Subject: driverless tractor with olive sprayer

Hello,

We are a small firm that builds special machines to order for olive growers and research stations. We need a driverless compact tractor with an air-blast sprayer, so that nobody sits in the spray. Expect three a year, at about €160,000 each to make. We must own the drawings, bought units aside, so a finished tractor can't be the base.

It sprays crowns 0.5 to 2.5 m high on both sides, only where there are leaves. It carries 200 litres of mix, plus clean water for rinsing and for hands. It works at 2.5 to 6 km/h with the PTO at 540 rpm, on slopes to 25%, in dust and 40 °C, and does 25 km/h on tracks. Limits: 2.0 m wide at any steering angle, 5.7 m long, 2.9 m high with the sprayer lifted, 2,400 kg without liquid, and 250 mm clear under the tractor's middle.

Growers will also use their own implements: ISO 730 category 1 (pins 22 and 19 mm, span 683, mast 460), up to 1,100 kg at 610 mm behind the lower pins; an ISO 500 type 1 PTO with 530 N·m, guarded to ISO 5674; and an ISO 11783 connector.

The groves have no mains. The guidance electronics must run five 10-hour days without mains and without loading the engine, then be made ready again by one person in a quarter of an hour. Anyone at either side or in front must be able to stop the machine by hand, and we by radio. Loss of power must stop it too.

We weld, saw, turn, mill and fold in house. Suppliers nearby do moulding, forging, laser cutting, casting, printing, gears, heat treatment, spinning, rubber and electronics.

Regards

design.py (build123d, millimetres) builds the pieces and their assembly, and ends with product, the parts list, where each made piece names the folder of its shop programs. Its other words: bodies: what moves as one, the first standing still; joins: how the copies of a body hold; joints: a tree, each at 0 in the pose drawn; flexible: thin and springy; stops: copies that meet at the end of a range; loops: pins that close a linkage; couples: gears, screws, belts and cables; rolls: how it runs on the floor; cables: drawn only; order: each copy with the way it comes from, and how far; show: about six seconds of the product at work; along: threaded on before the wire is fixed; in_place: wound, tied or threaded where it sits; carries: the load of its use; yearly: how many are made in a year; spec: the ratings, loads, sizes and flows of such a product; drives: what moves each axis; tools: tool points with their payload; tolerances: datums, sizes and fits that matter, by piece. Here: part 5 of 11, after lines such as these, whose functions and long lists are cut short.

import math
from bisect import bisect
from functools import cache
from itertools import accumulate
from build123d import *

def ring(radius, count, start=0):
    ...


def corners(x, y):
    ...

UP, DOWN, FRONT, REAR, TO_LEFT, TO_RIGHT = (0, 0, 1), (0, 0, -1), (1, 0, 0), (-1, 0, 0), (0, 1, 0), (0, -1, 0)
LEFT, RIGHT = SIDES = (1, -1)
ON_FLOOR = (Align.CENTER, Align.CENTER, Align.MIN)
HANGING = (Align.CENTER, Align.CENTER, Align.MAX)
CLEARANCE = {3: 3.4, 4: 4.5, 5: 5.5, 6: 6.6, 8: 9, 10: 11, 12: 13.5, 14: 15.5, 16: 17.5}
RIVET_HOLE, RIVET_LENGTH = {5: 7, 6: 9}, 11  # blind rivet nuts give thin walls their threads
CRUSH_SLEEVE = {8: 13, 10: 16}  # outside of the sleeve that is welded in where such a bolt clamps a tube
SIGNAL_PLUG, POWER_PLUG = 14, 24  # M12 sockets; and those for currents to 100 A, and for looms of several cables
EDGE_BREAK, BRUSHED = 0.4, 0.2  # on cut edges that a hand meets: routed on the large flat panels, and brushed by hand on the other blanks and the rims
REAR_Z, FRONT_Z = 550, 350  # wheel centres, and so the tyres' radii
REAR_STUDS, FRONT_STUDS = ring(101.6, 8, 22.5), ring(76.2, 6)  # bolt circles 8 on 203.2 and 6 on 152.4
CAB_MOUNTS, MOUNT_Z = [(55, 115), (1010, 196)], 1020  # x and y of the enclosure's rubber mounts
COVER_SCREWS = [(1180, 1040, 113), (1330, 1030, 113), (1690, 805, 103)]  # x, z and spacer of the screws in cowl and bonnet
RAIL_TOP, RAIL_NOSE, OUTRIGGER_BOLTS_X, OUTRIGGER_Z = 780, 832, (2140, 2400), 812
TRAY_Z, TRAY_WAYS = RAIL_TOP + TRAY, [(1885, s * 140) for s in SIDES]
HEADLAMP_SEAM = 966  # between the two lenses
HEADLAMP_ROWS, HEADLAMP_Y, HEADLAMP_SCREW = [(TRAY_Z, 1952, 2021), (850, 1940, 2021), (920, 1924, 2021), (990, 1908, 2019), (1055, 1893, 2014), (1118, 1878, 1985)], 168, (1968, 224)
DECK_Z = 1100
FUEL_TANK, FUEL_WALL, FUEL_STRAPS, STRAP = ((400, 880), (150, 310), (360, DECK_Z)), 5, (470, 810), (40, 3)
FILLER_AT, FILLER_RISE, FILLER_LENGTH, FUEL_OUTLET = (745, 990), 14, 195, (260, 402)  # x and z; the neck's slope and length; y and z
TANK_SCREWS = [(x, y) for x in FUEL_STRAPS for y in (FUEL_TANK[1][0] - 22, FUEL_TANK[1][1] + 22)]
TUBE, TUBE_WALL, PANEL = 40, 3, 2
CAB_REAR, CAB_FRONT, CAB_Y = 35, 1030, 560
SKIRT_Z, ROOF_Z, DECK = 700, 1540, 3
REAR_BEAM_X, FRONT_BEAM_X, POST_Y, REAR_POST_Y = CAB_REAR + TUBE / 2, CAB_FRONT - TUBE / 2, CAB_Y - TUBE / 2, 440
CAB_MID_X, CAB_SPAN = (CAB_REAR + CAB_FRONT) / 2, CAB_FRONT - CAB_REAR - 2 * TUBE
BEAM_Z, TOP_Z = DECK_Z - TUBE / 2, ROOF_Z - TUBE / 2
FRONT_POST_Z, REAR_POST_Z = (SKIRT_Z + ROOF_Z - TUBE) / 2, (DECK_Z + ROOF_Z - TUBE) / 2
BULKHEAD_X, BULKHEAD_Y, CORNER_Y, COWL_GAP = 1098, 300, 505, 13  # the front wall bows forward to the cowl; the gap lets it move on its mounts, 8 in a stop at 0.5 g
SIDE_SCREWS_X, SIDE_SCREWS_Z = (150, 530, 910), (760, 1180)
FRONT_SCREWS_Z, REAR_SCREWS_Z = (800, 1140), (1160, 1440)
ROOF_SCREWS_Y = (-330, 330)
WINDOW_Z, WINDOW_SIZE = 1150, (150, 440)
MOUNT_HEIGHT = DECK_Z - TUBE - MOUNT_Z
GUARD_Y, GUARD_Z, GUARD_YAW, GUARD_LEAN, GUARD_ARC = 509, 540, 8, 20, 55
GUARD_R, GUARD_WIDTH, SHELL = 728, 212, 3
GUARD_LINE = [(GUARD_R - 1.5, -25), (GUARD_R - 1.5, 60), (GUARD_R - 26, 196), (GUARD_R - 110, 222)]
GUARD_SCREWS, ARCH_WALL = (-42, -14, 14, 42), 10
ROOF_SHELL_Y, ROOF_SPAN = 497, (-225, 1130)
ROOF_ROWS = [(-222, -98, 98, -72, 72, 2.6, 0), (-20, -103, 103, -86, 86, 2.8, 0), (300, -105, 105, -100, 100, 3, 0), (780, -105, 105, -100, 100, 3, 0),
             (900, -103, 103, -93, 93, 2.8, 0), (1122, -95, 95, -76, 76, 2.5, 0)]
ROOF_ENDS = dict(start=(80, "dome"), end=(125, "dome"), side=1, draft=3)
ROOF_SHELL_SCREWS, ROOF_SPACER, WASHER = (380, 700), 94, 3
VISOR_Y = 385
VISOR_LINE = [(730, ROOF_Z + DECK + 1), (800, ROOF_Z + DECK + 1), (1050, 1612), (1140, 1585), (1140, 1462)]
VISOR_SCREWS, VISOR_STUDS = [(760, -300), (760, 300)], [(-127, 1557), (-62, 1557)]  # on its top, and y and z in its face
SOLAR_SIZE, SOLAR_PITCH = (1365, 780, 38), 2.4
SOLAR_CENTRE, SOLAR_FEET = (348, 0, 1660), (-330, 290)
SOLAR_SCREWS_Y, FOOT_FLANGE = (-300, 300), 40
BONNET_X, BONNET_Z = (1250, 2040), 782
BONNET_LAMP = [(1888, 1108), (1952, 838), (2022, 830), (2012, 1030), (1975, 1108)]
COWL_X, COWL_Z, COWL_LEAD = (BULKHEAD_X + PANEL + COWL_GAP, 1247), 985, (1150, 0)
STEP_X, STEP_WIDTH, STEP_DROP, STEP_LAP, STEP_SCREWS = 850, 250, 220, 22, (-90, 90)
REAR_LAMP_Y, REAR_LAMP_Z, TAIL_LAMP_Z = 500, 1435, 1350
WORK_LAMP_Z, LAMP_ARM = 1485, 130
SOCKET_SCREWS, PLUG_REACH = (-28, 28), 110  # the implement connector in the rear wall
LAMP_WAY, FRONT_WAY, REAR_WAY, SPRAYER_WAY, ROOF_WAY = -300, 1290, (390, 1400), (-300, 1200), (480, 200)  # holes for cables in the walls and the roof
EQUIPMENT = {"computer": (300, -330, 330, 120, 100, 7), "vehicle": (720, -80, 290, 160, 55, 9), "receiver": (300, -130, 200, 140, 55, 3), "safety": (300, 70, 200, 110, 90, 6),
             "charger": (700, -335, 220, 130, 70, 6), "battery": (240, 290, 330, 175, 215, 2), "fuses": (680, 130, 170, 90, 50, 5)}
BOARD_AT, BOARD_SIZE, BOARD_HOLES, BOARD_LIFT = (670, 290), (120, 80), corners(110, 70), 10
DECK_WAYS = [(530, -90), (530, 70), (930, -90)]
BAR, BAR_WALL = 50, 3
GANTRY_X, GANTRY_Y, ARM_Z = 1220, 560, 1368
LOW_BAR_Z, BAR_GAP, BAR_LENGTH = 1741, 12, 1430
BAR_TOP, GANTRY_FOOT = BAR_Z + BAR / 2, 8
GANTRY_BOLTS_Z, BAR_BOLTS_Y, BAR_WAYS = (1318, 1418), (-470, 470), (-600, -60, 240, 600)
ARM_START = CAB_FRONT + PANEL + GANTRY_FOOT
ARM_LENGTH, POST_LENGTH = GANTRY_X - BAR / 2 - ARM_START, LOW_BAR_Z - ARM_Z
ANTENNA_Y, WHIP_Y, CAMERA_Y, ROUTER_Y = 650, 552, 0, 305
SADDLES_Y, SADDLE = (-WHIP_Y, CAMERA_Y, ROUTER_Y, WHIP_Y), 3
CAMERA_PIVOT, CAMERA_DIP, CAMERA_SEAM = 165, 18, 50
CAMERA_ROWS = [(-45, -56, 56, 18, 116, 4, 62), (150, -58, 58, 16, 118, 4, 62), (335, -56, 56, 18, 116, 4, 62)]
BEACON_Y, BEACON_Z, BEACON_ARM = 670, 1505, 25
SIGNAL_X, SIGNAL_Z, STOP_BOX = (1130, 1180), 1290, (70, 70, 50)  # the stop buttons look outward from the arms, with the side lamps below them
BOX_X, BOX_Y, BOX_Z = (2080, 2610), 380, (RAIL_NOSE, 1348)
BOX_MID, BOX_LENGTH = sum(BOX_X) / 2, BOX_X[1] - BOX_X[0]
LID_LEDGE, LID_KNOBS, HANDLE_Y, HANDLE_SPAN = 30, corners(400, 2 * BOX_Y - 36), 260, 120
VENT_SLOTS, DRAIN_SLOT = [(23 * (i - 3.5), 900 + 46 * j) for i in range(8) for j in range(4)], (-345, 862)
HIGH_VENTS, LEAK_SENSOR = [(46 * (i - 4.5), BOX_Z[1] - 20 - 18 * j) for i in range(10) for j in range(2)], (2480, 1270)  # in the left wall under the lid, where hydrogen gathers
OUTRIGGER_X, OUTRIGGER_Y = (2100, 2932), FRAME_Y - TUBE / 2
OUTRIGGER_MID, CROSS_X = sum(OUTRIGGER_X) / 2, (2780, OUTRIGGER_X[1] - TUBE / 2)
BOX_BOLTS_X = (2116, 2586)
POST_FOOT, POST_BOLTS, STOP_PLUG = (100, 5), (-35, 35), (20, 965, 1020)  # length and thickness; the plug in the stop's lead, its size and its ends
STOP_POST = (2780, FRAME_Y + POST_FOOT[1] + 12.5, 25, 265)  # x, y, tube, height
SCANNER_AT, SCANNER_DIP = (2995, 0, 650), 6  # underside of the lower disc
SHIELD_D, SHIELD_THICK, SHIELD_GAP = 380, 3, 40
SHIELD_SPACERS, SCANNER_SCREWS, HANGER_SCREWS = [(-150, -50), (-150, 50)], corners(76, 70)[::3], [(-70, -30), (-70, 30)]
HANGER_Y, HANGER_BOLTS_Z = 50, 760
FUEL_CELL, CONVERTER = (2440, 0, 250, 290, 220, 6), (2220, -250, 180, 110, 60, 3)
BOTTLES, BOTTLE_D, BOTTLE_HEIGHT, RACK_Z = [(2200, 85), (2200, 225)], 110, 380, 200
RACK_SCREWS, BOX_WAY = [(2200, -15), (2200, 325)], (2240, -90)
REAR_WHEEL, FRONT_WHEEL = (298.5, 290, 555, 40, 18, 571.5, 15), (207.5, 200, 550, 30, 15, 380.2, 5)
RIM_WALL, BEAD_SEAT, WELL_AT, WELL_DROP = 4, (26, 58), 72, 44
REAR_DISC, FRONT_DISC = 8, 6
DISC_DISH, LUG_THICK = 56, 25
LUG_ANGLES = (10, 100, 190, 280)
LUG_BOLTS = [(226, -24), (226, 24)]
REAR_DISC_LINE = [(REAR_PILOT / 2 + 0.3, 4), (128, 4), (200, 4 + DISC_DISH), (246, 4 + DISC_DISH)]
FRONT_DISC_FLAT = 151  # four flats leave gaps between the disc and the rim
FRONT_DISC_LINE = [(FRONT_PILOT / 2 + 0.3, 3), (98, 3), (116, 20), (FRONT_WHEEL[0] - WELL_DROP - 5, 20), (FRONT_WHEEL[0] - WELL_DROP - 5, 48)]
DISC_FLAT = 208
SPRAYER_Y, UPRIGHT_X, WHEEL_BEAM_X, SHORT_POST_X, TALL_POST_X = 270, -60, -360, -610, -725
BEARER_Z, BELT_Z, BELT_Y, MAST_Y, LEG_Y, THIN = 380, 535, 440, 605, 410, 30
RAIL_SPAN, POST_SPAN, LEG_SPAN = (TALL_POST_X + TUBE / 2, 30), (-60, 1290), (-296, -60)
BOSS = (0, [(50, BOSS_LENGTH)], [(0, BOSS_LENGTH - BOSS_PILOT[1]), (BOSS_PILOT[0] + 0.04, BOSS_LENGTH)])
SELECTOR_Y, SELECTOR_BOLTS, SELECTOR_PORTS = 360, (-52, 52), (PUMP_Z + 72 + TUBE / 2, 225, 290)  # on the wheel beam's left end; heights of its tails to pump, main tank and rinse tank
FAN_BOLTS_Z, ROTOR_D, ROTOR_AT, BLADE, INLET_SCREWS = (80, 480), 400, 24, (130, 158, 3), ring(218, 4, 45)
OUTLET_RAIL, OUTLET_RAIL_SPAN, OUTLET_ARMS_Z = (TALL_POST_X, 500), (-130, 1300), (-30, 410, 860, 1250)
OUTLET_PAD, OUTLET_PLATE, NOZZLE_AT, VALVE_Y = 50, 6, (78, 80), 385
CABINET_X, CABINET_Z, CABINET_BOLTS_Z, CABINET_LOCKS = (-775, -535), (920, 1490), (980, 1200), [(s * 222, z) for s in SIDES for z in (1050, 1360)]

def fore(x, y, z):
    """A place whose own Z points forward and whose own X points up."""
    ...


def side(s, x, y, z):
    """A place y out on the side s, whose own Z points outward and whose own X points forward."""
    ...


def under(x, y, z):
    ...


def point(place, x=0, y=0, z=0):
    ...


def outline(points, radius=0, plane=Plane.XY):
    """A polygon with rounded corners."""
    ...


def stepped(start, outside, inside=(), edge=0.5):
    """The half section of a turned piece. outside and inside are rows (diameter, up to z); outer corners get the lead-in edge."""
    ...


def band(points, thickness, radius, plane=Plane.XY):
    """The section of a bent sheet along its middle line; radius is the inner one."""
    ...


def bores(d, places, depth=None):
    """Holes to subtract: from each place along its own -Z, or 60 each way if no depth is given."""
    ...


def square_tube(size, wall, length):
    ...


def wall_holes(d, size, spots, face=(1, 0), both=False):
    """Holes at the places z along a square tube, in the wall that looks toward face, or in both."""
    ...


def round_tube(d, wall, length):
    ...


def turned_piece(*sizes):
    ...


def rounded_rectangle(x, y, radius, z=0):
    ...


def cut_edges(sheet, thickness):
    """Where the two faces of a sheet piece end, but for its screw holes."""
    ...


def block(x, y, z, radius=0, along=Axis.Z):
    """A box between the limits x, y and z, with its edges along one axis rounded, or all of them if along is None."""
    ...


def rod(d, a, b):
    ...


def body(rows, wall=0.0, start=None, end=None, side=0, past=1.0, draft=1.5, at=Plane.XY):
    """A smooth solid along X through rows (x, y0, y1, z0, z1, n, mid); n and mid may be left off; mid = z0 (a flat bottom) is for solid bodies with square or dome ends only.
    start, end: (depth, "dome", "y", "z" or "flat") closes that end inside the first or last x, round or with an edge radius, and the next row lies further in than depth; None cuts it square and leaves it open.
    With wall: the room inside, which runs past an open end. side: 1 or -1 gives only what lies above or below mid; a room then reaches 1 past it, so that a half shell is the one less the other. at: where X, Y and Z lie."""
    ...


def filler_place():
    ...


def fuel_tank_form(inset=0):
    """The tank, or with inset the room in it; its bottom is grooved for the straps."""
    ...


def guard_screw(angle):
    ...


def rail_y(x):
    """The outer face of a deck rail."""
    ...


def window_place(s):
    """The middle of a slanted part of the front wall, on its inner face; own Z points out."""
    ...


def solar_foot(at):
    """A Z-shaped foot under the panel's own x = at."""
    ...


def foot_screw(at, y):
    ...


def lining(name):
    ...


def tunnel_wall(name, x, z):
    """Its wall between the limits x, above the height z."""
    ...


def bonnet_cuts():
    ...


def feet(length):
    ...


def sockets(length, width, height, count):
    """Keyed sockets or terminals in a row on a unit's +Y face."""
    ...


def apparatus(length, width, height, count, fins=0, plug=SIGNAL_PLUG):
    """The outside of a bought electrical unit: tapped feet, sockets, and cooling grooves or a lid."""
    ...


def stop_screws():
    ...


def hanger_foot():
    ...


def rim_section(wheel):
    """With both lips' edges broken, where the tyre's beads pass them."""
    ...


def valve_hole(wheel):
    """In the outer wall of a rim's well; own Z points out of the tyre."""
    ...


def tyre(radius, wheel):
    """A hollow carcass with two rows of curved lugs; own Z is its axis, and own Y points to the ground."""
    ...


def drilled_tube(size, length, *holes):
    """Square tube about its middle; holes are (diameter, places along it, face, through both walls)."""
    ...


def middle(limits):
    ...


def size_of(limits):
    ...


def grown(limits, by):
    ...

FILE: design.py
@cache
def make_headlamp(s):
    """Its lens follows the inside of the bonnet."""
    wall = lambda x, z: max(hit.Y for hit, _ in lining("bonnet").find_intersection_points(Axis((x, 0, z), TO_LEFT)))
    inside = lambda x, z: (x, min(wall(x, z), wall(x, BONNET_LAMP[2][1])) - 4, z)
    lenses = [[inside(x0 + (x1 - x0) * k / 3, z) for k in range(4)] for z, x0, x1 in HEADLAMP_ROWS]
    backs = [Wire.make_polygon([lens[-1], *((x, HEADLAMP_Y, z) for x, _, z in lens[::-3]), lens[0]], close=False) for lens in lenses]
    with BuildPart() as p:
        add(Solid.make_loft([Wire([Edge.make_spline(lens), *back.edges()]) for lens, back in zip(lenses, backs)]))
        add(block(BONNET_X, (HEADLAMP_Y + 10, BOX_Y), (HEADLAMP_SEAM - 1.5, HEADLAMP_SEAM + 1.5)) - p.part.moved(Pos(-0.5, -2.5)), mode=Mode.SUBTRACT)
        add(bores(6, [under(*HEADLAMP_SCREW, TRAY_Z)], 16), mode=Mode.SUBTRACT)
        if s == RIGHT:
            mirror(about=Plane.XZ, mode=Mode.REPLACE)
    return p.part


@cache
def make_fuel_tank():
    with BuildPart() as p:
        add(fuel_tank_form())
        add(fuel_tank_form(FUEL_WALL), mode=Mode.SUBTRACT)
        add(bores(50, [filler_place()], 10) + bores(12, [fore(FUEL_TANK[0][1], *FUEL_OUTLET)], 10), mode=Mode.SUBTRACT)
    return p.part


@cache
def make_filler_neck():
    """A beaded spigot, a rising pipe and its screw cap."""
    rise = Pos(0, 0, 16) * Rot(FILLER_RISE, 0, 0)
    with BuildPart() as p:
        add([turned_piece(-13, [(45.6, -9), (44.6, 2.5), (54, 24)], (), 0), rise * turned_piece(0, [(44, FILLER_LENGTH), (64, FILLER_LENGTH + 24)], (), 2)])
        add([rod(38, (0, 0, -14), (0, 0, 21)), rise * rod(38, (0, 0, 0), (0, 0, FILLER_LENGTH))], mode=Mode.SUBTRACT)
    return p.part


@cache
def make_filler_cap():
    """A rubber plug with a lip that springs behind the tank's wall."""
    return turned_piece(-12, [(27, -8), (25.8, 0), (56, 22)], [(19, 0), (0, 22)], 0.5)


def strap_line(width, depth, reach):
    """A hat section along own Y, which hangs depth below z = 0 from flanges that reach so far."""
    t = STRAP[1] / 2
    half = [(width / 2 + reach + 12, -t), (width / 2 + t, -t), (width / 2 + t, -depth - t)]
    return half + [(-y, z) for y, z in half[::-1]]


@cache
def make_strap(width, depth, reach):
    with BuildPart() as p:
        extrude(band(strap_line(width, depth, reach), STRAP[1], STRAP[1], Plane.YZ), STRAP[0] / 2, both=True)
        add(bores(6.6, [(0, s * (width / 2 + reach)) for s in SIDES]), mode=Mode.SUBTRACT)
    return p.part


@cache
def make_cab_rear_beam():
    with BuildPart() as p:
        add(square_tube(TUBE, TUBE_WALL, 2 * round(rail_y(CAB_REAR + TUBE) - 1)))
        add(wall_holes(CRUSH_SLEEVE[10], TUBE, [s * CAB_MOUNTS[0][1] for s in SIDES], (0, 1), True), mode=Mode.SUBTRACT)
    return p.part


@cache
def make_cab_front_beam():
    with BuildPart() as p:
        add(square_tube(TUBE, TUBE_WALL, 2 * (CAB_Y - TUBE)))
        add(wall_holes(CRUSH_SLEEVE[10], TUBE, [s * CAB_MOUNTS[1][1] for s in SIDES], (0, 1), True), mode=Mode.SUBTRACT)
    return p.part


@cache
def make_deck_rail():
    with BuildPart() as p:
        add(square_tube(TUBE, TUBE_WALL, CAB_SPAN + 60))
        Box(400, 100, CAB_SPAN, rotation=(0, GUARD_YAW, 0), mode=Mode.INTERSECT)
    return p.part


@cache
def make_cab_front_post():
    """The same on both sides: its front takes the nuts for the front wall and the gantry, and either flank those for a side panel."""
    with BuildPart() as p:
        add(square_tube(TUBE, TUBE_WALL, ROOF_Z - TUBE - SKIRT_Z))
        add(wall_holes(RIVET_HOLE[6], TUBE, [z - FRONT_POST_Z for z in SIDE_SCREWS_Z], (0, 1), True) + wall_holes(RIVET_HOLE[6], TUBE, [z - FRONT_POST_Z for z in (*FRONT_SCREWS_Z, *GANTRY_BOLTS_Z)]), mode=Mode.SUBTRACT)
        add(wall_holes(CLEARANCE[6], TUBE, [WORK_LAMP_Z - FRONT_POST_Z], both=True), mode=Mode.SUBTRACT)
    return p.part


@cache
def make_cab_rear_post():
    with BuildPart() as p:
        add(square_tube(TUBE, TUBE_WALL, ROOF_Z - TUBE - DECK_Z))
        add(wall_holes(RIVET_HOLE[6], TUBE, [z - REAR_POST_Z for z in REAR_SCREWS_Z], (-1, 0)), mode=Mode.SUBTRACT)
    return p.part


@cache
def make_cab_top_beam():
    with BuildPart() as p:
        add(square_tube(TUBE, TUBE_WALL, 2 * CAB_Y))
        add(wall_holes(RIVET_HOLE[6], TUBE, ROOF_SCREWS_Y, (0, -1)), mode=Mode.SUBTRACT)
    return p.part


@cache
def make_cab_top_rail():
    with BuildPart() as p:
        add(square_tube(TUBE, TUBE_WALL, CAB_SPAN))
        add(wall_holes(RIVET_HOLE[6], TUBE, [x - CAB_MID_X for x in SIDE_SCREWS_X], (0, 1), True), mode=Mode.SUBTRACT)
    return p.part


@cache
def make_deck():
    """It closes the floor up to the front wall and its windows, where a bead of sealant shuts the joint."""
    x0, x1, wide = CAB_REAR + TUBE, CAB_FRONT - TUBE, 520
    half = [(x0, round(rail_y(x0)) - 9), (wide, round(rail_y(wide)) - 9), (wide, CAB_Y - 2), (x1 - 1, CAB_Y - 2), (x1 - 1, CAB_Y - TUBE - 1), (CAB_FRONT - 5, CAB_Y - TUBE - 1),
            (CAB_FRONT - 5, CORNER_Y - 1), (BULKHEAD_X - 5, BULKHEAD_Y - 1)]
    with BuildPart() as p:
        extrude(outline(half + [(x, -y) for x, y in half[::-1]], 2), DECK)
        add(bores(CLEARANCE[6], [(Pos(e[:2]) * f).position for e in EQUIPMENT.values() for f in feet(e[2])] + TANK_SCREWS) + bores(50, DECK_WAYS), mode=Mode.SUBTRACT)
        add(bores(4.2, [Pos(BOARD_AT) * Pos(h) for h in BOARD_HOLES]) + bores(28, [(CAB_MOUNTS[1][0], s * CAB_MOUNTS[1][1]) for s in SIDES]), mode=Mode.SUBTRACT)
    return p.part


@cache
def make_arch_wall():
    r, low = GUARD_R - SHELL, GUARD_R * math.cos(math.radians(GUARD_ARC)) + 12
    with BuildPart() as p:
        with BuildSketch(Plane.XZ.offset(-1)):
            Circle(r)
            Circle(REAR_Z + 18, mode=Mode.SUBTRACT)
            with Locations((0, low)):
                Rectangle(2 * r, r, align=(Align.CENTER, Align.MIN), mode=Mode.INTERSECT)
        extrude(amount=-ARCH_WALL)
        add(bores(5, [guard_screw(a) for a in GUARD_SCREWS], SHELL + 16), mode=Mode.SUBTRACT)
    return p.part


@cache
def make_mudguard():
    with BuildPart() as p:
        revolve(band(GUARD_LINE, SHELL, 25), Axis((0, 0, 0), TO_RIGHT), 180)
        with Locations((0, 1.5, GUARD_R * math.cos(math.radians(GUARD_ARC)))):
            Box(2 * GUARD_R, GUARD_WIDTH, GUARD_R, align=(Align.CENTER, Align.MIN, Align.MIN), mode=Mode.INTERSECT)
        add(bores(CLEARANCE[5], [guard_screw(a) for a in GUARD_SCREWS]), mode=Mode.SUBTRACT)
    return p.part


@cache
def make_side_panel(s):
    """The left one has a hand hole at the fuel filler."""
    with BuildPart() as p:
        with BuildSketch(Plane.XZ):
            with BuildLine():
                ThreePointArc((CAB_REAR, 1272), (482, 1102), (716, SKIRT_Z))
                Polyline((716, SKIRT_Z), (CAB_FRONT, SKIRT_Z), (CAB_FRONT, ROOF_Z), (CAB_REAR, ROOF_Z), (CAB_REAR, 1272))
            make_face()
        extrude(amount=PANEL / 2, both=True)
        spots = [(x, TOP_Z) for x in SIDE_SCREWS_X] + [(FRONT_BEAM_X, z) for z in SIDE_SCREWS_Z] + [(STEP_X + x, SKIRT_Z + STEP_LAP) for x in STEP_SCREWS]
        add(bores(CLEARANCE[6], [side(LEFT, x, 0, z) for x, z in spots]), mode=Mode.SUBTRACT)
        if s == LEFT:
            add(bores(130, [side(LEFT, FILLER_AT[0], 0, FILLER_AT[1] + 55)]), mode=Mode.SUBTRACT)
    return p.part


@cache
def make_step():
    """A stirrup that hangs inside the side panel; own Y points outward."""
    with BuildPart() as p:
        extrude(band([(-3, 2 * STEP_LAP), (-3, -20), (75, -STEP_DROP), (-45, -STEP_DROP)], 6, 9, Plane.YZ), STEP_WIDTH / 2, both=True)
        with BuildSketch(Plane((0, 36, -10 - STEP_DROP / 2), FRONT, (0, STEP_DROP - 20, 78))):
            RectangleRounded(STEP_WIDTH - 56, STEP_DROP - 90, 10)
        extrude(amount=8, both=True, mode=Mode.SUBTRACT)
        add(bores(6, [side(LEFT, x, 0, STEP_LAP) for x in STEP_SCREWS]), mode=Mode.SUBTRACT)
    return p.part


@cache
def make_front_panel(edge=BRUSHED):
    half = [(CAB_FRONT + PANEL / 2, CAB_Y + PANEL), (CAB_FRONT + PANEL / 2, CORNER_Y), (BULKHEAD_X + PANEL / 2, BULKHEAD_Y)]
    with BuildPart() as p:
        extrude(band(half + [(x, -y) for x, y in half[::-1]], PANEL, 3, Plane.XY.offset(SKIRT_Z)), ROOF_Z - SKIRT_Z)
        extrude(outline([(-250, 600), (250, 600), (250, 1010), (-250, 1010)], 30, Plane.YZ.offset(1000)), 200, mode=Mode.SUBTRACT)
        with BuildSketch(*[window_place(s) for s in SIDES]):
            RectangleRounded(*WINDOW_SIZE, 25)
        extrude(amount=8, both=True, mode=Mode.SUBTRACT)
        add(bores(CLEARANCE[6], [fore(CAB_FRONT, s * POST_Y, z) for s in SIDES for z in (*FRONT_SCREWS_Z, *GANTRY_BOLTS_Z, WORK_LAMP_Z)]), mode=Mode.SUBTRACT)
        add(bores(50, [fore(BULKHEAD_X, 0, FRONT_WAY)]) + bores(16, [window_place(s) * Pos(0, LAMP_WAY) for s in SIDES]), mode=Mode.SUBTRACT)
        if edge:
            chamfer(cut_edges(p.part.solid(), PANEL), edge)
    return p.part


@cache
def make_window():
    with BuildPart() as p:
        with BuildSketch():
            RectangleRounded(WINDOW_SIZE[0] + 30, WINDOW_SIZE[1] + 30, 40)
        extrude(amount=-4)
    return p.part


@cache
def make_rear_panel():
    half = [(495, DECK_Z - TUBE), (495, 1275), (CAB_Y + PANEL, 1275), (CAB_Y + PANEL, ROOF_Z)]
    with BuildPart() as p:
        extrude(outline(half + [(-y, z) for y, z in half[::-1]], 3, Plane.YZ), -PANEL)
        spots = [(REAR_POST_Y, z) for z in REAR_SCREWS_Z] + [(REAR_LAMP_Y, REAR_LAMP_Z), (REAR_LAMP_Y, TAIL_LAMP_Z)]
        add(bores(CLEARANCE[6], [fore(0, s * y, z) for s in SIDES for y, z in spots] + [fore(0, *SPRAYER_WAY) * Pos(x, 0) for x in SOCKET_SCREWS]), mode=Mode.SUBTRACT)
        add(bores(36, [fore(0, *SPRAYER_WAY)]) + bores(16, [fore(0, s * REAR_WAY[0], REAR_WAY[1]) for s in SIDES]), mode=Mode.SUBTRACT)
    return p.part


@cache
def make_implement_socket():
    with BuildPart() as p:
        add([block((-38, 38), (-26, 26), (0, 12), 10), turned_piece(-20, [(35, 0), (44, 40)], [(0, 14), (36, 40)])])
        add([*bores(6, [(x, 0, 12) for x in SOCKET_SCREWS], 12), bayonet(4.1)], mode=Mode.SUBTRACT)
    return p.part


def make_implement_plug():
    with BuildPart() as p:
        add([turned_piece(14, [(35.9, 40), (52, 62), (38, PLUG_REACH - 20), (22, PLUG_REACH)], (), 1), bayonet(4)])
    return p.part


def bayonet(d):
    """The plug's two pins, where they lie when it is locked."""
    return rod(d, (0, -21, 32), (0, 21, 32))


@cache
def make_roof_plate():
    with BuildPart() as p:
        extrude(outline([(x, y) for x, y in zip(sorted(ROOF_SPAN * 2), (603, -603, -603, 603))], 100), DECK)
        add(bores(CLEARANCE[6], [(x, y) for x in (REAR_BEAM_X, FRONT_BEAM_X) for y in ROOF_SCREWS_Y] + [foot_screw(at, y) for at in SOLAR_FEET for y in SOLAR_SCREWS_Y]) + bores(25, [ROOF_WAY]), mode=Mode.SUBTRACT)
        add(bores(RIVET_HOLE[6], [(x, s * ROOF_SHELL_Y) for x in ROOF_SHELL_SCREWS for s in SIDES] + VISOR_SCREWS), mode=Mode.SUBTRACT)
    return p.part


@cache
def make_roof_shell():
    with BuildPart() as p:
        add(body(ROOF_ROWS, **ROOF_ENDS))
        add([body(ROOF_ROWS, SHELL, **ROOF_ENDS), block((-300, 1200), (-150, 150), (-1, 0.3))], mode=Mode.SUBTRACT)
        add(bores(CLEARANCE[6], [(x, 0, 100) for x in ROOF_SHELL_SCREWS]), mode=Mode.SUBTRACT)
    return p.part


@cache
def make_visor():
    with BuildPart() as p:
        extrude(band(VISOR_LINE, PANEL, 12, Plane.XZ), VISOR_Y, both=True)
        add(bores(CLEARANCE[6], [(*v, ROOF_Z) for v in VISOR_SCREWS]) + bores(CLEARANCE[6], [fore(VISOR_LINE[-1][0] + PANEL, *v) for v in VISOR_STUDS], 6), mode=Mode.SUBTRACT)
    return p.part


@cache
def make_rear_solar_foot():
    return solar_foot(SOLAR_FEET[0])


@cache
def make_front_solar_foot():
    return solar_foot(SOLAR_FEET[1])


@cache
def make_solar_frame():
    """The panel's aluminium frame, back sheet, cross bars and junction box."""
    length, width, height = SOLAR_SIZE
    with BuildPart() as p:
        Box(length, width, height, align=ON_FLOOR)
        Box(length - 24, width - 24, height - 8, align=ON_FLOOR, mode=Mode.SUBTRACT)
        with Locations((0, 0, height)):
            Box(length - 24, width - 24, 4, align=HANGING, mode=Mode.SUBTRACT)
        with Locations(*[(x, 0) for x in SOLAR_FEET]):
            Box(30, width - 20, height - 6, align=ON_FLOOR)
        with Locations((130, 200, 8)):
            Box(100, 80, height - 14, align=ON_FLOOR)
        add(bores(6, [under(x, y, 0) for x in SOLAR_FEET for y in SOLAR_SCREWS_Y], 16), mode=Mode.SUBTRACT)
    return p.part


@cache
def make_solar_glass():
    with BuildPart() as p:
        Box(SOLAR_SIZE[0] - 24, SOLAR_SIZE[1] - 24, 4, align=HANGING)
    return p.part


@cache
def make_cowl():
    with BuildPart() as p:
        add(tunnel_wall("cowl", COWL_X, COWL_Z))
        add(bores(CLEARANCE[6], [side(s, COVER_SCREWS[0][0], 300, COVER_SCREWS[0][1]) for s in SIDES]) + bores(25, [(*COWL_LEAD, 1450)]), mode=Mode.SUBTRACT)
    return p.part


@cache
def make_bonnet():
    with BuildPart() as p:
        add(tunnel_wall("bonnet", BONNET_X, BONNET_Z))
        for cut in bonnet_cuts():
            extrude(cut, 400, both=True, mode=Mode.SUBTRACT)
        add(bores(CLEARANCE[6], [side(s, x, 300, z) for s in SIDES for x, z, _ in COVER_SCREWS[1:]]), mode=Mode.SUBTRACT)
    return p.part


@cache
def make_work_lamp():
    """An oval lamp; its stem is tapped at the origin, and it shines along Z."""
    with BuildPart() as p:
        Cylinder(11, 20, align=ON_FLOOR)
        for z, size in ((15, 0.45), (35, 0.85), (62, 1)):
            with BuildSketch(Plane.XY.offset(z)):
                Ellipse(48 * size, 68 * size)
        loft()
        add(bores(6, [under(0, 0, 0)], 16), mode=Mode.SUBTRACT)
    return p.part


@cache
def make_work_lens():
    with BuildPart() as p:
        for z, size in ((62, 0.94), (72, 0.75), (77, 0.35)):
            with BuildSketch(Plane.XY.offset(z)):
                Ellipse(48 * size, 68 * size)
        loft()
    return p.part


@cache
def make_lamp_arm():
    """Holds a rear work lamp and a tail lamp behind the enclosure."""
    with BuildPart() as p:
        extrude(band([(-1.5, -30), (-1.5, 30), (-LAMP_ARM, 30), (-LAMP_ARM, -30)], 3, 3, Plane.XY.offset(TAIL_LAMP_Z - 20)), REAR_LAMP_Z - TAIL_LAMP_Z + 40)
        add(bores(RIVET_HOLE[6], [fore(0, 0, z) for z in (REAR_LAMP_Z, TAIL_LAMP_Z)]) + bores(CLEARANCE[6], [fore(-LAMP_ARM, 0, z) for z in (REAR_LAMP_Z, TAIL_LAMP_Z)]), mode=Mode.SUBTRACT)
    return p.part


@cache
def make_tail_lamp():
    with BuildPart() as p:
        Box(55, 110, 45, align=ON_FLOOR)
        fillet(p.edges().group_by(Axis.Z)[-1] + p.edges().filter_by(Axis.Z), 10)
        add(bores(6, [under(0, 0, 0)], 16), mode=Mode.SUBTRACT)
    return p.part


@cache
def make_rubber_mount():
    with BuildPart() as p:
        revolve(outline([(0, -20), (5, -20), (5, 0), (25, 0), (25, 4), (20, MOUNT_HEIGHT / 2), (25, MOUNT_HEIGHT - 4), (25, MOUNT_HEIGHT), (0, MOUNT_HEIGHT)], plane=Plane.XZ), Axis.Z)
        add(bores(10, [(0, 0, MOUNT_HEIGHT)], 17), mode=Mode.SUBTRACT)
    return p.part


@cache
def make_equipment(name, fins=0, plug=SIGNAL_PLUG):
    return apparatus(*EQUIPMENT[name][2:], fins, plug)


@cache
def make_battery(length, width, height, count):
    """In its carrier, with M8 terminal studs at the side. The plus stud stands on the fuse, below the isolator's key."""
    plus, minus = sockets(length, width, height, count)
    with BuildPart() as p:
        add([block((-length / 2, length / 2), (-width / 2, width / 2), (0, height - 3), 6), block((8 - length / 2, length / 2 - 8), (8 - width / 2, width / 2 - 8), (0, height), 6)])
        add([plus * block((-14, 14), (-70, 14), (-1, 5), 4), minus * rod(24, (0, 0, -1), (0, 0, 5)), *(stud * rod(8, (0, 0, 0), (0, 0, 12)) for stud in (plus, minus))])
        add([plus * rod(48, (0, -88, -1), (0, -88, 12)), plus * block((-5, 5), (-110, -66), (10, 26), 3)])
        add(bores(6, feet(length), 16), mode=Mode.SUBTRACT)
    return p.part


@cache
def make_interface_board():
    with BuildPart() as p:
        with BuildSketch():
            Rectangle(*BOARD_SIZE)
            with Locations(*BOARD_HOLES):
                Circle(1.6, mode=Mode.SUBTRACT)
        extrude(amount=1.6)
    return p.part


@cache
def make_standoff():
    return round_tube(4.2, 0.6, BOARD_LIFT + DECK)


@cache
def make_gantry_foot():
    """The bolts stand on the enclosure's post, the arm 20 further out."""
    with BuildPart() as p:
        with BuildSketch():
            RectangleRounded(GANTRY_BOLTS_Z[1] - GANTRY_BOLTS_Z[0] + 28, 72, 6)
            with Locations(*[(z - ARM_Z, GANTRY_Y - POST_Y) for z in GANTRY_BOLTS_Z]):
                Circle(CLEARANCE[6] / 2, mode=Mode.SUBTRACT)
            Circle(10, mode=Mode.SUBTRACT)
        extrude(amount=GANTRY_FOOT / 2, both=True)
    return p.part


@cache
def make_gantry_arm():
    with BuildPart() as p:
        add(square_tube(BAR, BAR_WALL, ARM_LENGTH))
        add(wall_holes(CLEARANCE[6], BAR, [x - ARM_START - ARM_LENGTH / 2 for x in SIGNAL_X], (0, 1), True), mode=Mode.SUBTRACT)
    return p.part


@cache
def make_gantry_post():
    return square_tube(BAR, BAR_WALL, POST_LENGTH)


@cache
def make_gantry_beam():
    with BuildPart() as p:
        add(square_tube(BAR, BAR_WALL, 2 * GANTRY_Y + BAR))
        add(wall_holes(CRUSH_SLEEVE[8], BAR, BAR_BOLTS_Y, (0, 1), True) + wall_holes(25, BAR, [0], (0, 1), True), mode=Mode.SUBTRACT)
    return p.part

@cache
def make_bar_packer():
    with BuildPart() as p:
        with BuildSketch():
            RectangleRounded(40, 110, 4)
            Circle(6, mode=Mode.SUBTRACT)
        extrude(amount=BAR_GAP)
    return p.part


@cache
def make_sensor_bar():
    with BuildPart() as p:
        add(square_tube(BAR, BAR_WALL, BAR_LENGTH))
        add(wall_holes(CRUSH_SLEEVE[8], BAR, BAR_BOLTS_Y, (0, 1), True) + wall_holes(16.5, BAR, (-ANTENNA_Y, ANTENNA_Y), (0, 1), True), mode=Mode.SUBTRACT)
        add(wall_holes(RIVET_HOLE[6], BAR, SADDLES_Y, (0, -1)) + wall_holes(25, BAR, [0], (0, 1)) + wall_holes(16, BAR, BAR_WAYS, (-1, 0)), mode=Mode.SUBTRACT)
    return p.part


@cache
def make_saddle():
    """A white channel over the bar, under each aerial, the camera and the router."""
    half = BAR / 2 + SADDLE / 2 + 0.3
    with BuildPart() as p:
        extrude(band([(-half, -BAR - 6), (-half, SADDLE / 2), (half, SADDLE / 2), (half, -BAR - 6)], SADDLE, SADDLE, Plane.XZ), 32, both=True)
        add(bores(CLEARANCE[6], [(0, 0, 0)]), mode=Mode.SUBTRACT)
    return p.part


@cache
def make_antenna_base():
    """Its socket is a 5/8-11 survey thread."""
    with BuildPart() as p:
        revolve(outline([(7.94, 0), (38, 0), (62, 20), (76, 24), (76, 28), (0, 28), (0, 22), (7.94, 22)], plane=Plane.XZ), Axis.Z)
    return p.part


@cache
def make_antenna_dome():
    with BuildPart() as p:
        with BuildSketch(Plane.XZ):
            with BuildLine():
                Spline((80, 28), (66, 47), (36, 58), (0, 61), tangents=[(0, 1), (-1, 0)])
                Polyline((0, 61), (0, 28), (80, 28))
            make_face()
        revolve(axis=Axis.Z)
    return p.part


@cache
def make_antenna_bolt():
    with BuildPart() as p:
        with BuildSketch():
            RegularPolygon(11.9, 6, major_radius=False)
        extrude(amount=10)
        Cylinder(7.94, 66, align=HANGING)
    return p.part


@cache
def make_whip_aerial():
    with BuildPart() as p:
        revolve(outline([(0, -10), (3, -10), (3, 0), (22, 0), (20, 14), (7, 36), (4, 95), (2, 100), (2, 150), (6, 155), (6, 215), (2, 220), (1.5, 610), (0, 610)], plane=Plane.XZ), Axis.Z)
    return p.part


@cache
def make_camera_pedestal():
    with BuildPart() as p:
        revolve(stepped(-10, [(6, 0), (60, 6), (130, 18), (70, 26), (44, CAMERA_PIVOT - 10)]), Axis.Z)
        with Locations((0, 0, CAMERA_PIVOT - 10)):
            Cylinder(25, 50, rotation=(90, 0, 0))
        add(Pos(0, 0, CAMERA_PIVOT) * Rot(0, CAMERA_DIP, 0) * Solid.make_box(100, 44, 16, Plane((-25, -22, 0))))
    return p.part


@cache
def make_camera_housing():
    """With its sun hood, which reaches out over the window."""
    with BuildPart() as p:
        add(body(CAMERA_ROWS, draft=0))
        extrude(outline([(-50, 78), (-50, 0), (-5, 0), (-22, 72)], plane=Plane.XZ), 80, both=True, mode=Mode.SUBTRACT)
        extrude(outline([(340, 118), (340, 0), (292, 0), (304, 50)], plane=Plane.XZ), 80, both=True, mode=Mode.SUBTRACT)
        add([block((-60, 350), y, (CAMERA_SEAM, CAMERA_SEAM + 2.5)) for y in ((-70, -53), (53, 70))], mode=Mode.SUBTRACT)
        with BuildSketch(Plane.YZ.offset(280)):
            with Locations((0, 67)):
                RectangleRounded(92, 80, 22)
        extrude(amount=70, mode=Mode.SUBTRACT)
    return p.part


@cache
def make_camera_window():
    with BuildPart() as p:
        with BuildSketch(Plane.YZ.offset(280)):
            with Locations((0, 67)):
                RectangleRounded(88, 76, 20)
        extrude(amount=4)
    return p.part


@cache
def make_router():
    with BuildPart() as p:
        with BuildSketch(Plane.XY.offset(8)):
            RectangleRounded(170, 200, 20)
        extrude(amount=42, taper=6)
        revolve(stepped(-10, [(6, 0), (56, 8)]), Axis.Z)
        with Locations((70, -85, 40), (70, 85, 40)):
            Cone(6, 9, 150, align=ON_FLOOR)
        with Locations((-35, -100, 26), (5, -100, 26)):
            Box(26, 14, 18, mode=Mode.SUBTRACT)
    return p.part


@cache
def make_beacon_arm():
    with BuildPart() as p:
        add(square_tube(BEACON_ARM, 2, BEACON_Y + 15 - GANTRY_Y - BAR / 2))
        add(wall_holes(CLEARANCE[6], BEACON_ARM, [(BEACON_Y - 15 - GANTRY_Y - BAR / 2) / 2], (0, 1), True), mode=Mode.SUBTRACT)
    return p.part


@cache
def make_beacon_base():
    with BuildPart() as p:
        revolve(outline([(0, 0), (11, 0), (11, 38), (22, 44), (22, 76), (56, 92), (60, 122), (0, 122)], plane=Plane.XZ), Axis.Z)
        add(bores(6, [under(0, 0, 0)], 16), mode=Mode.SUBTRACT)
    return p.part


@cache
def make_beacon_dome():
    with BuildPart() as p:
        with Locations((0, 0, 122)):
            Cone(59, 54, 76, align=ON_FLOOR)
        fillet(p.edges().sort_by(Axis.Z)[-1], 24)
    return p.part


@cache
def make_stop_plate():
    (x0, x1), z0, z1 = grown([SIGNAL_X], 12)[0], SIGNAL_Z - 25, ARM_Z + STOP_BOX[1] / 2
    with BuildPart() as p:
        extrude(outline([(x0, z0), (x1, z0), (x1, z1), (x0, z1)], 5, Plane.XZ), 1.5, both=True)
        add(bores(CLEARANCE[6], [side(LEFT, x, 0, z) for x in SIGNAL_X for z in (ARM_Z, SIGNAL_Z)]), mode=Mode.SUBTRACT)
    return p.part


@cache
def make_signal_lamp():
    with BuildPart() as p:
        Box(90, 50, 60, align=ON_FLOOR)
        fillet(p.edges().filter_by(Axis.Y).group_by(Axis.Z)[-1], 14)
        add(bores(6, stop_screws(), 16), mode=Mode.SUBTRACT)
    return p.part


@cache
def make_stop_box():
    """Base and lid, with the seam between them."""
    with BuildPart() as p:
        extrude(rounded_rectangle(*STOP_BOX[:2], 6), STOP_BOX[2])
        with BuildSketch(Plane.XY.offset(STOP_BOX[2] - 16)):
            Rectangle(100, 100)
            RectangleRounded(STOP_BOX[0] - 2, STOP_BOX[1] - 2, 5, mode=Mode.SUBTRACT)
        extrude(amount=1, mode=Mode.SUBTRACT)
        add(bores(6, stop_screws(), 16), mode=Mode.SUBTRACT)
    return p.part


@cache
def make_stop_button():
    with BuildPart() as p:
        revolve(outline([(0, 0), (30, 0), (30, 4), (11, 4), (11, 12), (20, 12), (20, 19), (13, 24), (0, 25)], plane=Plane.XZ), Axis.Z)
    return p.part


@cache
def make_outrigger_tube(s=RIGHT):
    """The left one carries the stop post."""
    with BuildPart() as p:
        add(square_tube(TUBE, TUBE_WALL, OUTRIGGER_X[1] - OUTRIGGER_X[0]))
        add(wall_holes(CRUSH_SLEEVE[10], TUBE, [x - OUTRIGGER_MID for x in OUTRIGGER_BOLTS_X], (0, 1), True) + wall_holes(RIVET_HOLE[6], TUBE, [x - OUTRIGGER_MID for x in BOX_BOLTS_X]), mode=Mode.SUBTRACT)
        if s == LEFT:
            add(wall_holes(CRUSH_SLEEVE[8], TUBE, [STOP_POST[0] + x - OUTRIGGER_MID for x in POST_BOLTS], (0, 1), True), mode=Mode.SUBTRACT)
    return p.part


@cache
def make_outrigger_cross_tube():
    with BuildPart() as p:
        add(square_tube(TUBE, TUBE_WALL, 2 * OUTRIGGER_Y - TUBE))
        add(wall_holes(RIVET_HOLE[6], TUBE, [y for _, y in HANGER_SCREWS], (-1, 0)), mode=Mode.SUBTRACT)
    return p.part


@cache
def make_stop_post():
    return square_tube(STOP_POST[2], 2, STOP_POST[3])


@cache
def make_post_cap():
    with BuildPart() as p:
        extrude(rounded_rectangle(STOP_BOX[0], 44, 5), 3)
        add(bores(CLEARANCE[6], stop_screws()), mode=Mode.SUBTRACT)
    return p.part


@cache
def make_post_foot():
    with BuildPart() as p:
        extrude(rounded_rectangle(POST_FOOT[0], TUBE, 4), POST_FOOT[1])
        add(bores(CLEARANCE[8], [(x, 0) for x in POST_BOLTS]), mode=Mode.SUBTRACT)
    return p.part


@cache
def make_lead_plug():
    d, low, high = STOP_PLUG
    return turned_piece(low, [(d - 6, low + 12), (d, high - 12), (d - 6, high)], [(6.1, high)], 1)


@cache
def make_box_tray():
    """Floor and both side walls, with the ledges that the lid lies on."""
    y, (low, high) = BOX_Y - PANEL / 2, (BOX_Z[0] + PANEL / 2, BOX_Z[1] - PANEL - 1)
    with BuildPart() as p:
        extrude(band([(LID_LEDGE - y, high), (-y, high), (-y, low), (y, low), (y, high), (y - LID_LEDGE, high)], PANEL, PANEL, Plane.YZ), BOX_LENGTH / 2 - PANEL, both=True)
        floor = [(x, s * OUTRIGGER_Y) for x in BOX_BOLTS_X for s in SIDES] + [point(Pos(u[:2]) * f)[:2] for u in (FUEL_CELL, CONVERTER) for f in feet(u[2])] + RACK_SCREWS + BOTTLES
        add(bores(CLEARANCE[6], [(x - BOX_MID, y, low) for x, y in floor]) + bores(25, [(BOX_WAY[0] - BOX_MID, BOX_WAY[1], low)]), mode=Mode.SUBTRACT)
        add(bores(RIVET_HOLE[5], [(*k, high) for k in LID_KNOBS]) + bores(CLEARANCE[6], [side(LEFT, LEAK_SENSOR[0] - BOX_MID, y, LEAK_SENSOR[1])]), mode=Mode.SUBTRACT)
        with BuildSketch(Plane.XZ.offset(-y)):
            with Locations(*HIGH_VENTS):
                SlotOverall(36, 10)
        extrude(amount=PANEL, both=True, mode=Mode.SUBTRACT)
    return p.part


@cache
def make_box_end():
    """Front and back are alike: air goes in at one and out at the other."""
    with BuildPart() as p:
        with BuildSketch(Plane.YZ):
            with Locations((0, sum(BOX_Z) / 2 - PANEL / 2)):
                RectangleRounded(2 * BOX_Y, BOX_Z[1] - BOX_Z[0] - PANEL, 4)
            with Locations(*VENT_SLOTS):
                SlotOverall(38, 12, rotation=90, mode=Mode.SUBTRACT)
            with Locations(DRAIN_SLOT):
                SlotOverall(46, 12, mode=Mode.SUBTRACT)
        extrude(amount=PANEL / 2, both=True)
    return p.part


@cache
def make_box_lid():
    with BuildPart() as p:
        with BuildSketch():
            RectangleRounded(BOX_LENGTH, 2 * BOX_Y, 4)
        extrude(amount=PANEL)
        add(bores(CLEARANCE[5], LID_KNOBS) + bores(CLEARANCE[6], corners(HANDLE_SPAN, 2 * HANDLE_Y)), mode=Mode.SUBTRACT)
    return p.part


@cache
def make_handle():
    with BuildPart() as p:
        extrude(band([(-HANDLE_SPAN / 2, 0), (-HANDLE_SPAN / 2, 36), (HANDLE_SPAN / 2, 36), (HANDLE_SPAN / 2, 0)], 12, 8, Plane.XZ), 9, both=True)
        add(bores(6, [under(s * HANDLE_SPAN / 2, 0, 0) for s in SIDES], 16), mode=Mode.SUBTRACT)
    return p.part


@cache
def make_knob():
    with BuildPart() as p:
        revolve(stepped(-10, [(5, 0), (14, 14), (30, 23)], edge=1), Axis.Z)
    return p.part


@cache
def make_box_unit(unit, fins, plug=SIGNAL_PLUG):
    return apparatus(*unit[2:], fins, plug)


@cache
def make_leak_sensor():
    with BuildPart() as p:
        add([block((-30, 30), (-20, 20), (0, 24), 5), rod(18, (0, -18, 12), (0, -30, 12))])
        add(bores(6, [under(0, 0, 0)], 16), mode=Mode.SUBTRACT)
    return p.part


@cache
def make_hydride_bottle():
    """With its solenoid valve, relief valve and pressure regulator."""
    with BuildPart() as p:
        revolve(outline([(0, 0), (BOTTLE_D / 2 - 6, 0), (BOTTLE_D / 2, 6), (BOTTLE_D / 2, BOTTLE_HEIGHT - 40), (38, BOTTLE_HEIGHT - 12), (14, BOTTLE_HEIGHT), (14, BOTTLE_HEIGHT + 20),
                         (22, BOTTLE_HEIGHT + 20), (22, BOTTLE_HEIGHT + 55), (0, BOTTLE_HEIGHT + 55)], plane=Plane.XZ), Axis.Z)
        add(rod(28, (0, 0, BOTTLE_HEIGHT + 38), (0, 52, BOTTLE_HEIGHT + 38)))
        add(bores(6, [under(0, 0, 0)], 16), mode=Mode.SUBTRACT)
    return p.part


@cache
def make_bottle_rack():
    (x, y0), (_, y1) = RACK_SCREWS
    with BuildPart() as p:
        extrude(band([(y0 - 15, 1.5), (y0 + 25, 1.5), (y0 + 25, RACK_Z), (y1 - 25, RACK_Z), (y1 - 25, 1.5), (y1 + 15, 1.5)], 3, 3, Plane.YZ), 70, both=True)
        add(bores(BOTTLE_D + 1, [(0, y, RACK_Z) for _, y in BOTTLES]) + bores(RIVET_HOLE[6], [(0, y0), (0, y1)]), mode=Mode.SUBTRACT)
    return p.part


@cache
def make_scanner_hanger():
    x = CROSS_X[1] - TUBE / 2 - 2
    far = point(hanger_foot(), HANGER_SCREWS[0][0] + 18, 0, 2)
    corner = far[2] + (far[0] - x) * math.tan(math.radians(SCANNER_DIP))
    with BuildPart() as p:
        extrude(band([(x, OUTRIGGER_Z + 14), (x, corner), far[::2]], 4, 6, Plane.XZ), HANGER_Y, both=True)
        add(bores(CLEARANCE[6], [fore(x, y, OUTRIGGER_Z) for _, y in HANGER_SCREWS] + [hanger_foot() * Pos(h) for h in HANGER_SCREWS]) + bores(16, [fore(x, 0, HANGER_BOLTS_Z)]), mode=Mode.SUBTRACT)
    return p.part


@cache
def make_upper_shield():
    with BuildPart() as p:
        Cylinder(SHIELD_D / 2, SHIELD_THICK, align=ON_FLOOR)
        add(bores(RIVET_HOLE[6], HANGER_SCREWS) + bores(CLEARANCE[6], SHIELD_SPACERS), mode=Mode.SUBTRACT)
    return p.part


@cache
def make_lower_shield():
    with BuildPart() as p:
        Cylinder(SHIELD_D / 2, SHIELD_THICK, align=ON_FLOOR)
        add(bores(RIVET_HOLE[6], SHIELD_SPACERS) + bores(CLEARANCE[6], SCANNER_SCREWS) + bores(82, [(0, 0)]), mode=Mode.SUBTRACT)
    return p.part


@cache
def make_scanner_body():
    with BuildPart() as p:
        Box(106, 102, 85, align=HANGING)
        fillet(p.edges().filter_by(Axis.Z), 8)
        add(bores(16, [under(-25, y, -99) for y in (-25, 25)], 15))
        add(bores(6, SCANNER_SCREWS, 16), mode=Mode.SUBTRACT)
    return p.part


@cache
def make_scanner_window():
    with BuildPart() as p:
        Cone(37, 40, SHIELD_GAP - 2, align=ON_FLOOR)
    return p.part


@cache
def make_rear_tyre():
    return tyre(REAR_Z, REAR_WHEEL)


@cache
def make_front_tyre():
    return tyre(FRONT_Z, FRONT_WHEEL)


@cache
def make_rear_rim():
    with BuildPart() as p:
        revolve(rim_section(REAR_WHEEL), Axis.Z)
        add(bores(11.3, [valve_hole(REAR_WHEEL) * Pos(0, 0, 2)], 8), mode=Mode.SUBTRACT)
    return p.part


@cache
def make_front_rim():
    with BuildPart() as p:
        revolve(rim_section(FRONT_WHEEL), Axis.Z)
        add(bores(11.3, [valve_hole(FRONT_WHEEL) * Pos(0, 0, 2)], 8), mode=Mode.SUBTRACT)
    return p.part


@cache
def make_tyre_valve():
    return turned_piece(-RIM_WALL - 4, [(14, -RIM_WALL - 0.5), (12.3, 0.5), (13, 4), (8, 30)], [(3, 20), (0, 30)], 0)


@cache
def make_rim_lug():
    well = REAR_WHEEL[0] - WELL_DROP - RIM_WALL / 2
    with BuildPart() as p:
        with BuildSketch():
            Circle(well)
            add(outline([(209, -42), (well + 9, -62), (well + 9, 62), (209, 42)], 8), mode=Mode.INTERSECT)
        extrude(amount=-LUG_THICK)
        add(bores(14, LUG_BOLTS), mode=Mode.SUBTRACT)
    return p.part


@cache
def make_rear_disc():
    with BuildPart() as p:
        revolve(band(REAR_DISC_LINE, REAR_DISC, 20, Plane.XZ), Axis.Z)
        with PolarLocations(DISC_FLAT + 30, 4, LUG_ANGLES[0] + 45):
            Box(60, 300, 200, mode=Mode.SUBTRACT)
        add(bores(CLEARANCE[16], REAR_STUDS), mode=Mode.SUBTRACT)
        add(bores(CLEARANCE[14], [Rot(0, 0, a) * Pos(*b, DISC_DISH) for a in LUG_ANGLES for b in LUG_BOLTS]), mode=Mode.SUBTRACT)
    return p.part


@cache
def make_front_disc():
    with BuildPart() as p:
        revolve(band(FRONT_DISC_LINE, FRONT_DISC, 12, Plane.XZ), Axis.Z)
        with PolarLocations(FRONT_DISC_FLAT + 30, 4):
            Box(60, 300, 200, mode=Mode.SUBTRACT)
        add(bores(CLEARANCE[14], FRONT_STUDS) + bores(12, ring(133, 4, 45)), mode=Mode.SUBTRACT)
    return p.part


@cache
def make_base_rail():
    return drilled_tube(TUBE, size_of(RAIL_SPAN), (RIVET_HOLE[6], [WHEEL_BEAM_X - middle(RAIL_SPAN)], (0, 1), False))


@cache
def make_wheel_beam():
    return drilled_tube(TUBE, 2 * LEG_Y + TUBE, (RIVET_HOLE[6], [SELECTOR_Y + y for y in SELECTOR_BOLTS], (0, -1), False))


@cache
def make_bearer():
    return drilled_tube(TUBE, UPRIGHT_X - TALL_POST_X - TUBE, (RIVET_HOLE[6], [WHEEL_BEAM_X - (UPRIGHT_X + TALL_POST_X) / 2], (0, 1), False))


@cache
def make_tall_post():
    return drilled_tube(TUBE, size_of(POST_SPAN), (CRUSH_SLEEVE[8], [z - middle(POST_SPAN) for z in FAN_BOLTS_Z], (-1, 0), True), (CRUSH_SLEEVE[8], [z - middle(POST_SPAN) for z in CABINET_BOLTS_Z], (0, 1), True))


@cache
def make_belt_beam(half, *more):
    return drilled_tube(TUBE, 2 * half, (CRUSH_SLEEVE[8], [2 - BELT_Y, BELT_Y - 2, *more], (0, 1), True))


@cache
def make_frame_tube(size, length):
    return drilled_tube(size, length)


@cache
def make_outlet_arm():
    reach = (SPRAYER_Y + TUBE / 2, OUTLET_RAIL[1] - THIN / 2)
    return drilled_tube(THIN, size_of(reach), (RIVET_HOLE[6], [VALVE_Y - middle(reach)], (0, -1), False))


@cache
def make_boss():
    with BuildPart() as p:
        revolve(stepped(*BOSS), Axis.Z)
        add(bores(16, [(0, 0)]), mode=Mode.SUBTRACT)
    return p.part
